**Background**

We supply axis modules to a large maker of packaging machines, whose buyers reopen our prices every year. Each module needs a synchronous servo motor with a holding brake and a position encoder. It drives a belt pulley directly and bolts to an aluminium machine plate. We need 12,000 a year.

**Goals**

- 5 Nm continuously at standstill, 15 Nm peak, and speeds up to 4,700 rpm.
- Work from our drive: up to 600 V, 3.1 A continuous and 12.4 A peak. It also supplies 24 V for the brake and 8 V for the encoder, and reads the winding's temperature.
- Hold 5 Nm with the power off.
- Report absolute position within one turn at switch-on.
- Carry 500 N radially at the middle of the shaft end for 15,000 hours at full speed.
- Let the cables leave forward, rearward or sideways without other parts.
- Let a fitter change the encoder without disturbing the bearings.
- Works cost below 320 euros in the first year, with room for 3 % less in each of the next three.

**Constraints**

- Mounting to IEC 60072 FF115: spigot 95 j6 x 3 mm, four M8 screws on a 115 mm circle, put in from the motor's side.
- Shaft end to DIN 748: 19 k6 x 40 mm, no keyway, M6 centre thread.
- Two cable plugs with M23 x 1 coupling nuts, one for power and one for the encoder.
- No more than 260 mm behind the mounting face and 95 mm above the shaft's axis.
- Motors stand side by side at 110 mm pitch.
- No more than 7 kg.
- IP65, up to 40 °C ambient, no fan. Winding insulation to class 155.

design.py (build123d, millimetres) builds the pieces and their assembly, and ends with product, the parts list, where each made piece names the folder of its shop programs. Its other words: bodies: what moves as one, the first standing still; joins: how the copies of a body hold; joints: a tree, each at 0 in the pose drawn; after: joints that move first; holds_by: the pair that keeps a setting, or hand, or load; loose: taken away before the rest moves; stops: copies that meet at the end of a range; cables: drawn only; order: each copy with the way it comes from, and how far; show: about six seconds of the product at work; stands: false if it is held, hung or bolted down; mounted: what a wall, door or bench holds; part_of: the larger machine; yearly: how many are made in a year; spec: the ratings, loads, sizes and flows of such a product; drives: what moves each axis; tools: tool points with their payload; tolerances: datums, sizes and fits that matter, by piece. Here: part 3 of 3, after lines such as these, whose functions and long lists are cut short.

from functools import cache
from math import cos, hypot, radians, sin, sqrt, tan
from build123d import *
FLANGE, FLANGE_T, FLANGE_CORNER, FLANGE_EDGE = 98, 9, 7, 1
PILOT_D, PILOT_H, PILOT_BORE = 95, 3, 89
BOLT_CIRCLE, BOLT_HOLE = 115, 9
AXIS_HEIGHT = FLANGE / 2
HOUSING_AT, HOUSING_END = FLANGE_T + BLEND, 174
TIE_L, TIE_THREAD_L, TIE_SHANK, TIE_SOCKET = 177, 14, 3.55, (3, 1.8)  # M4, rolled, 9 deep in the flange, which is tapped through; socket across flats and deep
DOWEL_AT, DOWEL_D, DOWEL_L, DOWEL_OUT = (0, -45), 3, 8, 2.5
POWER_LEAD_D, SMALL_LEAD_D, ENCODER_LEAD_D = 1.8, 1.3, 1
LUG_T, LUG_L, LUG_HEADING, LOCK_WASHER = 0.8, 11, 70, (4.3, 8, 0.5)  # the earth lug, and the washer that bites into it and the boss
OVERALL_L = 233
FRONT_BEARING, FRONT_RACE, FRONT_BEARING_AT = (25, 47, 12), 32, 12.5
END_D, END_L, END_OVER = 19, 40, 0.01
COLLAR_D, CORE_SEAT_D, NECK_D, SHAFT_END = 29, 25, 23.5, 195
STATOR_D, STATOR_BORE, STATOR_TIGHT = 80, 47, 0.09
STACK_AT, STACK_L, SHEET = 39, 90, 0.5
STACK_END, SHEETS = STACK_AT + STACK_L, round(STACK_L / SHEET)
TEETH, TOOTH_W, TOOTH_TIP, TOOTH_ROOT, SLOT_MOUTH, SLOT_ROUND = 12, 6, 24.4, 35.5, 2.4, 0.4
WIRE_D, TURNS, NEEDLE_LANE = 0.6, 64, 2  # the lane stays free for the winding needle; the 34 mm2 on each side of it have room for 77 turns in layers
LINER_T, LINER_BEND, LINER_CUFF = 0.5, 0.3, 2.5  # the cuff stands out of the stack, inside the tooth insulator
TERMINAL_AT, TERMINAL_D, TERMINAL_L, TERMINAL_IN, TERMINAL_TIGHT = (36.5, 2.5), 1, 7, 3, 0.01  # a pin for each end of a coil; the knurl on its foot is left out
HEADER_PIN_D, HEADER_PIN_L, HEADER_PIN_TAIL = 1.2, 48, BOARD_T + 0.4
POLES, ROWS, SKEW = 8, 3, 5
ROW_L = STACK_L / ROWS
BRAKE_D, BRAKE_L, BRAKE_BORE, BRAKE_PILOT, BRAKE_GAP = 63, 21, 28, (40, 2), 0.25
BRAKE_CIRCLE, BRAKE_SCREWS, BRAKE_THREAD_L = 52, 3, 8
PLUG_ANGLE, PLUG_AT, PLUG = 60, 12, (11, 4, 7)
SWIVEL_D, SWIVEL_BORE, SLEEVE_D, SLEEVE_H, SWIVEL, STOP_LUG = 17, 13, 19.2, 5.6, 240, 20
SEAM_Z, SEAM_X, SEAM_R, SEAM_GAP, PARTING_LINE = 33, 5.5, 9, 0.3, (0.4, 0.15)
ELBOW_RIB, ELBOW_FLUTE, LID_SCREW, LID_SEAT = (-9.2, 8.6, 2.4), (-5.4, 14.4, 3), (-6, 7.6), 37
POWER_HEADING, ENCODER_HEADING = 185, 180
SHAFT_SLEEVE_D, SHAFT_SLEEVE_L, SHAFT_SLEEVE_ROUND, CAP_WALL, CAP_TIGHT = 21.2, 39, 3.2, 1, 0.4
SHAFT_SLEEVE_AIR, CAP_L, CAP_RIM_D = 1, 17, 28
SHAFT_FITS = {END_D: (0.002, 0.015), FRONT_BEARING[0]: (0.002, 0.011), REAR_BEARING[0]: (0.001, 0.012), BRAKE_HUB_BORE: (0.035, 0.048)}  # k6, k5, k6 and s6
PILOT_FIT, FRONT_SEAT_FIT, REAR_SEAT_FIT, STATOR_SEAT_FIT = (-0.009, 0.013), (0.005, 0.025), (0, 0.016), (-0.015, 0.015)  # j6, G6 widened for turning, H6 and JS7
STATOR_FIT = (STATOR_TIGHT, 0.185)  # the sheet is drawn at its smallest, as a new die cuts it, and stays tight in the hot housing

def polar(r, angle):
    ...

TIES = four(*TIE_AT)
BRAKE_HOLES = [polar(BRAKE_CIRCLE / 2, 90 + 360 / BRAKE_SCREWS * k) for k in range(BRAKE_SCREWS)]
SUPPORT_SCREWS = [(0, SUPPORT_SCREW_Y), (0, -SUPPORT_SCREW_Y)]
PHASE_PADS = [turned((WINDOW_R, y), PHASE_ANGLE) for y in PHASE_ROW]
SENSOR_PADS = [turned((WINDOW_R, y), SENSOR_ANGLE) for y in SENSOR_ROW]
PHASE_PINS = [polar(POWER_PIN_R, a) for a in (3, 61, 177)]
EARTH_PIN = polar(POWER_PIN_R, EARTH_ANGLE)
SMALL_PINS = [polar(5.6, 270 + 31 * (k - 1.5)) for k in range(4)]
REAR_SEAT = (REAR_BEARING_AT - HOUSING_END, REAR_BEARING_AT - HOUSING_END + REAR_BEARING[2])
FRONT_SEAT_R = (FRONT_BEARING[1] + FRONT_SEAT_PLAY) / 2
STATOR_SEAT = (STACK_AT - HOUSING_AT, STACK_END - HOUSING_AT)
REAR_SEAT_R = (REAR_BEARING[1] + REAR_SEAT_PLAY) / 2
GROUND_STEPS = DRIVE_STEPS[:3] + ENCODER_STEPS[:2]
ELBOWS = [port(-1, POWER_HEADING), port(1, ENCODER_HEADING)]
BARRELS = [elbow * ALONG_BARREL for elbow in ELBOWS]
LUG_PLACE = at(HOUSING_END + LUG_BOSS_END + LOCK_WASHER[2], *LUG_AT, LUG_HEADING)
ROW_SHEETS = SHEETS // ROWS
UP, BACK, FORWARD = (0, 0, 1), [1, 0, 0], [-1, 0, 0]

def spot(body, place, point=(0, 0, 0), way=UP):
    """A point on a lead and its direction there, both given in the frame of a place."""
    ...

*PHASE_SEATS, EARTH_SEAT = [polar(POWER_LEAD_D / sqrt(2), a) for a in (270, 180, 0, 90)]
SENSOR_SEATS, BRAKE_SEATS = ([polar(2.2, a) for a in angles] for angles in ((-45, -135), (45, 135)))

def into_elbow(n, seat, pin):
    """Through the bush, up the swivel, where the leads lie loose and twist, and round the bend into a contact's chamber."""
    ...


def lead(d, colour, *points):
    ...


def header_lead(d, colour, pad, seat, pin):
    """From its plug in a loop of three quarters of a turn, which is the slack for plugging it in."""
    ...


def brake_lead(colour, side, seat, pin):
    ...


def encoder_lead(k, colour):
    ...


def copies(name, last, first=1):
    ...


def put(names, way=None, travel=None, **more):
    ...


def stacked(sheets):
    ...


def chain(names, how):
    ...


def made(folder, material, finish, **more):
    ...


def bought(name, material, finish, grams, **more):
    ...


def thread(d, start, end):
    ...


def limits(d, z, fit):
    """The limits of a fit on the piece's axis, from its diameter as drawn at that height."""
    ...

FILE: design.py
def mouth(n, sign=1):
    return [*polar(sign, (POWER_HEADING, ENCODER_HEADING)[n]), 0]


def of_elbow(n):
    """The copies that turn with the power (0) or the encoder (1) elbow."""
    return [f"{name}-{n + 1}" for name in ("Elbow socket", "Elbow shell", "Swivel O-ring", "Shell O-ring", "Connector barrel")] + copies("Shell screw", 2 * n + 2, 2 * n + 1) + [INSERTS[n]] + CONTACTS[n] + EARTHING[n]


def connector_steps(n):
    k = n + 1
    return [
        {"group": f"base {k}", "steps": [put(f"Connector base-{k}"), put([f"Friction sleeve-{k}", f"Base O-ring-{k}"], (0, 0, -1), 8)]},
        put(f"@base {k}", UP, 10),
        put(copies("Base screw", 4 * k, 4 * n + 1), UP, 18),
        # The elbow comes wired: its leads are crimped and carry the bush, the plugs and the lug, which are dropped through the base ahead of it.
        put(BUSHES[n], UP, 15),
        {"group": f"insert {k}", "steps": [put(INSERTS[n]), *[put(pins, mouth(n, -1), 32) for pins in (CONTACTS[n], EARTHING[n]) if pins]]},
        {"group": f"elbow {k}", "steps": [
            put(f"Elbow socket-{k}"), put(f"Swivel O-ring-{k}", (0, 0, -1), 10), put(f"Shell O-ring-{k}", mouth(n), 5), put(f"Elbow shell-{k}", mouth(n), 28),
            put(copies("Shell screw", 2 * k, 2 * n + 1), UP, 14), put(f"@insert {k}", mouth(n), 18), put(f"Connector barrel-{k}", mouth(n), 30)]},
    ]


BLACK = "#232326 paint"
STATOR_SHEETS, ROTOR_SHEETS = copies("Stator lamination", SHEETS), copies("Rotor lamination", SHEETS)
ROTOR_STACKS = [ROTOR_SHEETS[row * ROW_SHEETS:(row + 1) * ROW_SHEETS] for row in range(ROWS)]
MAGNETS, COILS = copies("Magnet", ROWS * POLES), copies("Coil", TEETH)
WEDGES, TERMINAL_PINS = copies("Slot wedge", TEETH), copies("Terminal pin", 2 * TEETH)
HEADERS = {"Phase header-1": copies("Header pin", 3), "Sensor header-1": copies("Header pin", 5, 4)}
INSERTS, BUSHES = ["Power insert-1", "Encoder insert-1"], ["Port bush-1", "Encoder bush-1"]
CONTACTS = [copies("Power contact", 3) + copies("Signal contact", 4), copies("Signal contact", 12, 5)]
EARTHING = [["Earth contact-1", "Earth spring-1"], []]
EARTH_CONTACT = "leading earth crimp pin 2 mm with housing spring, 20 A, gold plated"
CONNECTOR = "M23 angle receptacle, swivelling 240 degrees, 630 V 16 A, IP67"
BRAKE = "permanent magnet holding brake 5 Nm, 24 V 16 W"
ENCODER = "optical single-turn encoder 36 mm, 128 sin/cos periods, RS-485, 7 to 12 V"

product = {
    "name": "Synchronous servo motor, 98 mm flange, with holding brake",
    "yearly": 12000,
    "part_of": "packaging machine or assembly robot",
    "stands": False,
    "mounted": ["Flange shield-1"],
    "pieces": {
        "Flange shield": made("flange_shield", "aluminium A380", BLACK, threads=[thread(4, (*p, HOUSING_AT), (*p, 0)) for p in TIES]),
        "Stator housing": made("stator_housing", "aluminium 6063-T6", BLACK),
        "Rear shield": made("rear_shield", "aluminium A380", BLACK),
        "Encoder cover": made("encoder_cover", "aluminium A380", BLACK),
        "Tie screw": made("tie_screw", "bolt steel 23MnB4", "blackened steel", threads=[{**thread(4, (0, 0, TIE_THREAD_L - TIE_L), (0, 0, -TIE_L)), "male": True}]),
        "Shaft": made("shaft", "steel C45", "steel"),
        "Stator lamination": made("stator_lamination", "electrical steel M400-50A", "steel"),
        "Rotor lamination": made("rotor_lamination", "electrical steel M400-50A", "steel"),
        "Balance ring": made("balance_ring", "brass C360", "brass"),
        "Tooth insulator": made("tooth_insulator", "PPS-GF40", "black plastic"),
        "Slot liner": made("slot_liner", "PPSU", "#efe6cf plastic", flexible=True),
        "Slot wedge": made("slot_wedge", "PPSU", "#efe6cf plastic"),
        "Phase header": made("phase_header", "PPS-GF40", "black plastic"),
        "Sensor header": made("sensor_header", "PPS-GF40", "black plastic"),
        "Connection ring": made("connection_ring", "FR4", "green plastic"),
        "Lead grommet": made("lead_grommet", "silicone", "#a8452f rubber"),
        "Port bush": made("port_bush", "silicone", "#a8452f rubber"),
        "Encoder bush": made("encoder_bush", "silicone", "#a8452f rubber"),
        "Torque support": made("torque_support", "stainless spring steel 301", "stainless steel"),
        "Plate carrier": made("plate_carrier", "aluminium 5052-H32", BLACK),
        "Rating plate": made("rating_plate", "PET", "#cfd0cf plastic"),
        "Warning label": made("warning_label", "PET", "#e4e4de plastic"),
        "Shaft sleeve": made("shaft_sleeve", "TPE", "#d0101c plastic"),
        "Connector cap": made("connector_cap", "LDPE", "#dddcd8 plastic", flexible=True),
        "Coil": bought(f"enamelled copper wire {WIRE_D} mm, class 200, {TURNS} turns", "copper", "copper", 36),
        "Terminal pin": bought(f"tinned terminal pin {TERMINAL_D} x {TERMINAL_L} with knurled foot", "brass", "tin", 0.05),
        "Header pin": bought(f"tinned contact pin {HEADER_PIN_D} x {HEADER_PIN_L}, 13 A", "brass", "tin", 0.46),
        "Phase plug": bought("keyed crimp plug with latch, 3 poles, 4.2 mm pitch, 630 V 13 A", "PA6", "white plastic", 1),
        "Sensor plug": bought("keyed crimp plug with latch, 2 poles, 3.5 mm pitch", "PA6", "white plastic", 0.6),
        "Front potting": bought("epoxy potting resin, class 155", "epoxy", "#b9853a plastic", 18),
        "Rear potting": bought("epoxy potting resin, class 155, rear head", "epoxy", "#b9853a plastic", 33),
        "Temperature sensor": bought("KTY84-130 silicon temperature sensor in an insulating sleeve", "glass", "white plastic", 0.3),
        "Magnet": bought("neodymium magnet segment N42SH, 14.2 x 3.7 x 29.8, nickel plated", "neodymium", "nickel", 9.4),
        "Rotor band": bought("glass fibre banding tape with epoxy resin, 0.3 mm", "glass fibre", "#d9cf9e plastic", 8),
        # Both bearings are ordered sealed and with clearance C3, for their tight journals and the warm rotor.
        "Front bearing inner ring": {"bought": "BEARING 6005"},
        "Front bearing outer ring": {"bought": "BEARING 6005"},
        "Rear bearing inner ring": {"bought": "BEARING 6202"},
        "Rear bearing outer ring": {"bought": "BEARING 6202"},
        "Wave spring": bought("wave spring washer for a 47 mm bearing, 46.5 x 39 x 0.4, free height 2.7", "spring steel", "blackened steel", 1.6, flexible=True),
        "Shim": bought("shim ring 39 x 46.5 x 0.5", "spring steel", "steel", 2),
        "Brake gap shim": bought("shim ring DIN 988 15 x 21 x 0.5", "spring steel", "steel", 0.7),
        "Shaft seal": bought("radial shaft seal DIN 3760 AS 24 x 35 x 7, FKM", "rubber FKM", "#5a3a28 rubber", 7),
        "Shaft retaining ring": bought("retaining ring DIN 471 15 x 1", "spring steel", "blackened steel", 0.7, flexible=True),
        "Rear retaining ring": bought("bevelled internal retaining ring 35 x 1.5, 15 degrees", "spring steel", "blackened steel", 3.5, flexible=True),
        "Housing O-ring": {"bought": "ORING 79x2", "material": "rubber FKM"},
        "Cover O-ring": {"bought": "ORING 76x1.5", "material": "rubber FKM"},
        "Base O-ring": {"bought": "ORING 21x1", "material": "rubber FKM"},
        "Swivel O-ring": {"bought": "ORING 15.5x1", "material": "rubber FKM"},
        "Shell O-ring": {"bought": "ORING 14.5x1", "material": "rubber FKM"},
        "Brake magnet": bought(BRAKE, "steel", "zinc steel", 345, threads=[thread(4, (*p, BRAKE_L), (*p, BRAKE_L - BRAKE_THREAD_L)) for p in BRAKE_HOLES]),
        "Brake coil": bought(BRAKE, "copper", "copper", 50),
        "Brake hub": bought(BRAKE, "steel", "steel", 140),
        "Brake socket": bought(BRAKE, "PA6", "white plastic", 0.3),
        "Brake plug": bought("keyed crimp plug, 2 poles, 2 mm pitch, 3 A", "PA6", "white plastic", 0.2),
        "Encoder body": bought(ENCODER, "aluminium", "aluminium", 52, threads=[thread(2.5, (*p, 0), (*p, 6)) for p in SUPPORT_SCREWS]),
        "Encoder shaft": bought(ENCODER, "stainless steel", "stainless steel", 20),
        "Encoder plug": bought("keyed crimp plug, 8 poles, 1.25 mm pitch", "PA6", "#2f62c4 plastic", 0.5),
        "Connector base": bought(CONNECTOR, "zinc", BLACK, 15),
        "Friction sleeve": bought(CONNECTOR, "PPSU", "white plastic", 0.5, flexible=True),
        "Elbow socket": bought(CONNECTOR, "zinc", BLACK, 35, threads=[thread(2.5, (LID_SCREW[0], y, SEAM_Z), (LID_SCREW[0], y, LID_SEAT - 9)) for y in (LID_SCREW[1], -LID_SCREW[1])]),
        "Elbow shell": bought(CONNECTOR, "zinc", BLACK, 42),
        "Connector barrel": bought(CONNECTOR, "brass", "nickel", 25),
        "Power insert": bought("M23 contact insert, keyed, 3 + PE + 4 poles, 630 V", "PA6-GF30 V0", "#e07a1f plastic", 6.5),
        "Encoder insert": bought("M23 contact insert, keyed, 8 poles, 160 V", "PA6-GF30 V0", "#2f8a4a plastic", 5),
        "Power contact": bought("crimp pin 2 mm, 20 A, gold plated", "brass", "gold", 0.6),
        "Earth contact": bought(EARTH_CONTACT, "brass", "gold", 0.65),
        "Earth spring": bought(EARTH_CONTACT, "phosphor bronze", "gold", 0.07, flexible=True),
        "Signal contact": bought("crimp pin 1 mm, 7 A, gold plated", "brass", "gold", 0.2),

        "Earth lug": bought("ring lug M4 for 1 mm2, tinned", "copper", "tin", 0.7),
        "Earth lock washer": bought("serrated lock washer DIN 6798 A 4.3", "spring steel", "zinc steel", 0.15),
        "Earth lug screw": {"bought": "ISO7045 M4x8"},
        "Cover screw": {"bought": "ISO7045 M3x10", "finish": BLACK},
        "Base screw": {"bought": "ISO7045 M3x8", "finish": BLACK},
        "Shell screw": {"bought": "ISO7045 M2.5x8", "finish": BLACK},
        "Wing screw": {"bought": "ISO7045 M3x6"},
        "Support screw": {"bought": "ISO7045 M2.5x5"},
        "Brake screw": {"bought": "ISO4762 M4x10"},
        "Encoder screw": {"bought": "ISO4762 M4x40"},
        "Dowel": {"bought": f"ISO2338 {DOWEL_D}x{DOWEL_L}"},
    },
    "tolerances": {
        "Shaft": {"features": [limits(d, (start + end) / 2, SHAFT_FITS[round(d)]) for d, start, end in GROUND_STEPS if round(d) in SHAFT_FITS]},
        "Flange shield": {"features": [limits(PILOT_D, -PILOT_H / 2, PILOT_FIT), limits(2 * FRONT_SEAT_R, FRONT_BEARING_AT + FRONT_BEARING[2] / 2, FRONT_SEAT_FIT)]},
        "Rear shield": {"features": [limits(2 * REAR_SEAT_R, sum(REAR_SEAT) / 2, REAR_SEAT_FIT)]},
        "Stator housing": {"features": [limits(STATOR_D, sum(STATOR_SEAT) / 2, STATOR_SEAT_FIT)]},
        "Stator lamination": {"features": [limits(STATOR_D + STATOR_TIGHT, SHEET / 2, STATOR_FIT)]},
    },
    "bodies": {
        "frame": ["Flange shield-1", "Stator housing-1", "Rear shield-1"],
        "rotor": ["Shaft-1", *ROTOR_SHEETS, *MAGNETS, *copies("Balance ring", 2), "Rotor band-1", "Front bearing inner ring-1", "Rear bearing inner ring-1",
                  "Shaft retaining ring-1", *copies("Brake gap shim", 2), "Brake hub-1", "Encoder shaft-1", "Encoder screw-1"],
        "power elbow": of_elbow(0),
        "encoder elbow": of_elbow(1),
        "shaft sleeve": ["Shaft sleeve-1"],
        "power cap": ["Connector cap-1"],
        "encoder cap": ["Connector cap-2"],
    },
    # All screws but the earth lug's go in with thread locker, which is not listed
    "joins": [
        # The sheets carry a bonding varnish, and are baked into stacks.
        *chain(STATOR_SHEETS, "glue"),
        *[join for stack in ROTOR_STACKS for join in chain(stack, "glue")],
        # The stator is shrunk in with the housing at 180 C
        *[[sheet, "Stator housing-1", "press"] for sheet in STATOR_SHEETS],
        *[[sheet, "Shaft-1", "press"] for sheet in ROTOR_SHEETS],
        # A magnet is bonded to every sheet of its stack, and the band to every magnet
        *[[magnet, ROTOR_STACKS[k // POLES][ROW_SHEETS // 2], "glue"] for k, magnet in enumerate(MAGNETS)],
        *[["Rotor band-1", ring, "glue"] for ring in copies("Balance ring", 2)],
        *[[part, "Shaft-1", "press"] for part in (*copies("Balance ring", 2), "Front bearing inner ring-1", "Rear bearing inner ring-1", "Brake hub-1")],
        # The resin bonds winding, stack and housing into one block.
        *[[head, "Stator housing-1", "glue"] for head in ("Front potting-1", "Rear potting-1")],
        ["Connection ring-1", "Rear potting-1", "glue"],
        ["Front potting-1", STATOR_SHEETS[0], "glue"],
        ["Rear potting-1", STATOR_SHEETS[-1], "glue"],
        *[[part, "Front potting-1", "glue"] for part in ("Tooth insulator-1", *COILS, *WEDGES)],
        *[[part, "Rear potting-1", "glue"] for part in ("Tooth insulator-2", *HEADERS)],
        ["Tooth insulator-1", STATOR_SHEETS[0], "press"],
        ["Tooth insulator-2", STATOR_SHEETS[-1], "press"],
        *[[pin, "Tooth insulator-2", "press"] for pin in TERMINAL_PINS],
        *[[COILS[k // 2], pin, "solder"] for k, pin in enumerate(TERMINAL_PINS)],
        *[[part, "Connection ring-1", "solder"] for part in (*TERMINAL_PINS, *copies("Header pin", 5), "Temperature sensor-1")],
        *[[stalk, pin, "overmould"] for stalk, pins in HEADERS.items() for pin in pins],
        ["Phase plug-1", "Phase header-1", "snap"],
        ["Sensor plug-1", "Sensor header-1", "snap"],
        ["Brake plug-1", "Brake socket-1", "press"],
        *[[dowel, "Stator housing-1", "press"] for dowel in copies("Dowel", 2)],
        ["Shaft seal-1", "Flange shield-1", "press"],
        *[[part, "Rear shield-1", "press"] for part in ("Lead grommet-1", *BUSHES)],
        ["Shaft retaining ring-1", "Shaft-1", "snap"],
        ["Rear retaining ring-1", "Rear shield-1", "snap"],
        ["Encoder plug-1", "Encoder body-1", "press"],
        ["Brake coil-1", "Brake magnet-1", "glue"],
        # The barrels come fixed in their shells, and the inserts and contacts clip in; their barbs are left out
        *[[f"Connector barrel-{k}", f"Elbow shell-{k}", "press"] for k in (1, 2)],
        *[[INSERTS[n], f"Connector barrel-{n + 1}", "press"] for n in (0, 1)],
        *[[pin, INSERTS[n], "press"] for n in (0, 1) for pin in CONTACTS[n]],
        ["Earth contact-1", INSERTS[0], "press"],
        ["Plate carrier-1", "Stator housing-1", "glue"],
        ["Rating plate-1", "Plate carrier-1", "glue"],
        ["Warning label-1", "Stator housing-1", "glue"],
    ],
    "joints": [
        {"name": "shaft", "type": "hinge", "on": "frame", "moves": "rotor", "at": [0, 0, AXIS_HEIGHT], "axis": BACK},
        {"name": "power swivel", "type": "hinge", "on": "frame", "moves": "power elbow", "at": list(ELBOWS[0].position), "axis": list(UP),
         "range": [270 - SWIVEL / 2 - POWER_HEADING, 270 + SWIVEL / 2 - POWER_HEADING], "after": {"encoder swivel": 90 - ENCODER_HEADING}, "holds_by": ["Friction sleeve-1", "Elbow socket-1"]},
        {"name": "encoder swivel", "type": "hinge", "on": "frame", "moves": "encoder elbow", "at": list(ELBOWS[1].position), "axis": list(UP),
         "range": [90 - SWIVEL / 2 - ENCODER_HEADING, 90 + SWIVEL / 2 - ENCODER_HEADING], "after": {"power swivel": 270 - POWER_HEADING}, "holds_by": ["Friction sleeve-2", "Elbow socket-2"]},
        # The transport caps hold by stretch, and are pulled off before use.
        {"name": "sleeve off", "type": "slide", "on": "rotor", "moves": "shaft sleeve", "at": [-END_L, 0, AXIS_HEIGHT], "axis": FORWARD, "range": [0, 50], "loose": True},
        *[{"name": f"{name} off", "type": "slide", "on": on, "moves": name, "at": list(BARRELS[n].position), "axis": mouth(n), "range": [0, 25], "loose": True}
          for n, (name, on) in enumerate((("power cap", "power elbow"), ("encoder cap", "encoder elbow")))],
    ],
    "stops": [{"joint": joint, "at": middle + end - heading, "between": [f"Elbow socket-{k}", f"Connector base-{k}"]}
              for k, joint, middle, heading in ((1, "power swivel", 270, POWER_HEADING), (2, "encoder swivel", 90, ENCODER_HEADING)) for end in (-SWIVEL / 2, SWIVEL / 2)],
    "drives": [{"joint": "shaft", "by": [STATOR_SHEETS[SHEETS // 2], MAGNETS[POLES]], "rated": 5, "peak": 15, "speed": 4700 * 6, "brake": True}],
    "tools": [{"on": "Shaft-1", "at": [-END_L / 2, 0, AXIS_HEIGHT], "payload_kg": 2}],
    # All supplies come from the servo drive in its cabinet, which fuses them, trips on the winding's temperature,
    # and at an emergency stop cuts the phases and the brake's current.
    #   Phases U, V, W: inverter, up to 600 V, 3.1 A, 12.4 A peak; power connector, 1 mm2 leads to the plug on the phase header
    #   Earth: power connector, whose earth contact has a spring to the elbow; 1 mm2 lead to the lug in the rear shield
    #   Brake: brake output, 24 V, 0.65 A; power connector, two 0.35 mm2 leads to the plug on the brake
    #   Winding temperature: sensor input, 2 mA; power connector, two leads to the plug on the sensor header
    #   Encoder: encoder input, 8 V, 60 mA; encoder connector, pairs for supply, data, sine and cosine to the plug
    "cables": [
        *[header_lead(POWER_LEAD_D, *way) for way in zip(("brown", "grey", "black"), PHASE_PADS, PHASE_SEATS, PHASE_PINS)],
        lead(POWER_LEAD_D, "green", spot("frame", LUG_PLACE, (LUG_L, 0, 1.7), (1, 0, 0)), *into_elbow(0, EARTH_SEAT, EARTH_PIN)),
        *[header_lead(SMALL_LEAD_D, *way) for way in zip(("white", "yellow"), SENSOR_PADS, SENSOR_SEATS, SMALL_PINS[1:3])],
        *[brake_lead(*way) for way in zip(("red", "blue"), (1, -1), BRAKE_SEATS, SMALL_PINS[::3])],
        *[encoder_lead(k, colour) for k, colour in enumerate(("red", "blue", "grey", "green", "white", "brown", "pink", "black"))],
    ],
    "order": [
        *[{"group": stalk, "steps": [put(pins), put(stalk, BACK, HEADER_PIN_L)]} for stalk, pins in HEADERS.items()],  # in the mould
        {"group": "ring", "steps": [put("Connection ring-1"), put("Temperature sensor-1", FORWARD, 5), *[put(f"@{stalk}", BACK, 5) for stalk in HEADERS]]},
        {"group": "stator", "steps": [
            *stacked(STATOR_SHEETS),
            put(copies("Slot liner", TEETH), BACK, STACK_L + 2 * LINER_CUFF),
            put("Tooth insulator-1", FORWARD, 8),
            put("Tooth insulator-2", BACK, 8),
            put(TERMINAL_PINS, BACK, 8),
            put(COILS, in_place="wound"),
            put(WEDGES, BACK, STACK_L + 20),
            put("@ring", BACK, 12)]},
        {"group": "housing", "steps": [
            put("Stator housing-1"),
            put("@stator", BACK, 150),
            put("Front potting-1", in_place="poured"),
            put("Rear potting-1", in_place="poured"),
            put("Dowel-1", FORWARD, 8),
            put("Dowel-2", BACK, 8)]},
        *[{"group": f"rotor stack {row + 1}", "steps": stacked(stack)} for row, stack in enumerate(ROTOR_STACKS)],
        {"group": "rotor", "steps": [
            put("Shaft-1"),
            put("Balance ring-1", BACK, 165),
            *[put(f"@rotor stack {row + 1}", BACK, SHAFT_END + 2 - STACK_AT - row * ROW_L) for row in range(ROWS)],
            put("Balance ring-2", BACK, 70),
            *[put(magnet, (0, *polar(1, SKEW * (k // POLES - 1) + 360 / POLES * k)), 8) for k, magnet in enumerate(MAGNETS)],
            put("Rotor band-1", in_place="wound"),
            put("Brake hub-1", BACK, 52)]},
        {"group": "rear", "steps": [
            put("Rear shield-1"),
            put(["Rear bearing inner ring-1", "Rear bearing outer ring-1"], FORWARD, 25),
            put("Rear retaining ring-1", FORWARD, 15),
            put("Lead grommet-1", FORWARD, 12),
            put(["Brake magnet-1", "Brake coil-1", "Brake socket-1"], FORWARD, 16),
            put(copies("Brake screw", BRAKE_SCREWS), BACK, 55),
            put("Housing O-ring-2", FORWARD, 30)]},
        # On the bench the brake's gap lies open to a feeler, and drawing the shield off again frees the shim that sets it.
        {"group": "rotor with brake", "steps": [
            put("@rotor"),
            put("Brake gap shim-1", BACK, 20),
            put("@rear", BACK, 45),
            put("Brake gap shim-2", BACK, 35),
            put("Shaft retaining ring-1", BACK, 35)]},
        # The shaft's rear end stands on an anvil in the empty encoder chamber, and the housing is lowered over the rotor.
        # The front bearing, which can't pass the stator's bore, is then pressed on by its inner ring, against that anvil.
        put("@rotor with brake"),
        put("@housing", FORWARD, 232),
        put(["Front bearing inner ring-1", "Front bearing outer ring-1"], FORWARD, 68),
        {"group": "front", "steps": [
            put("Flange shield-1"),
            put("Housing O-ring-1", BACK, 20),
            put("Wave spring-1", BACK, 22),
            put("Shim-1", BACK, 22)]},
        put("@front", FORWARD, 72),
        put(copies("Tie screw", 4), BACK, TIE_L + 2),
        put("Shaft seal-1", FORWARD, 50),
        *connector_steps(0),
        *connector_steps(1),
        put("@elbow 1", UP, 15),
        put("@elbow 2", UP, 45),
        put(["Phase plug-1", "Sensor plug-1", "Brake plug-1"], BACK, 45),
        put("Earth lock washer-1", BACK, 40),
        put("Earth lug-1", BACK, 40),
        put("Earth lug screw-1", BACK, 45),
        {"group": "encoder", "steps": [
            put(["Encoder body-1", "Encoder shaft-1"]),
            put("Torque support-1", FORWARD, 14),
            put(copies("Support screw", 2), FORWARD, 8)]},
        put("@encoder", BACK, 36),
        put("Encoder screw-1", BACK, 50),
        put(copies("Wing screw", 2), BACK, 35),
        put("Encoder plug-1", path=[[0, *polar(6, PLUG_ANGLE)], [20, 0, 0]]),
        {"group": "cover", "steps": [put("Encoder cover-1"), put("Cover O-ring-1", FORWARD, 6)]},
        put("@cover", BACK, 14),
        put(copies("Cover screw", 4), BACK, 12),
        put(["Plate carrier-1", "Warning label-1"], (0, -1, 0), 5),
        put("Rating plate-1", (0, -1, 0), 5),
        put("Shaft sleeve-1", FORWARD, 45),
        put("Connector cap-1", mouth(0), 22),
        put("Connector cap-2", mouth(1), 22),
    ],
    "show": [
        {"move": {"sleeve off": 50, "power cap off": 25, "encoder cap off": 25}, "seconds": 0.8},
        {"move": {"power swivel": 360 - POWER_HEADING, "encoder swivel": -ENCODER_HEADING}, "seconds": 1.4},
        {"move": {"shaft": 1080}, "seconds": 1.6},
        {"move": {"shaft": 0}, "seconds": 1.4},
        {"move": {"power swivel": 0, "encoder swivel": 0}, "seconds": 1},
    ],
    "spec": {
        "size": [OVERALL_L + END_L + SHAFT_SLEEVE_AIR + CAP_WALL, FLANGE, 135.5],
        "grams": 6000,
        "volts": 600,
        "ip": 65,
        "mates": [["Flange shield-1", f"PCD {BOLT_CIRCLE}"]],
        "loads": [{"joint": "shaft", "newton_metres": 15}, {"on": "Shaft-1", "newtons": 500, "way": [0, 0, -1], "at": [-END_L / 2, 0, AXIS_HEIGHT]}],
    },
}
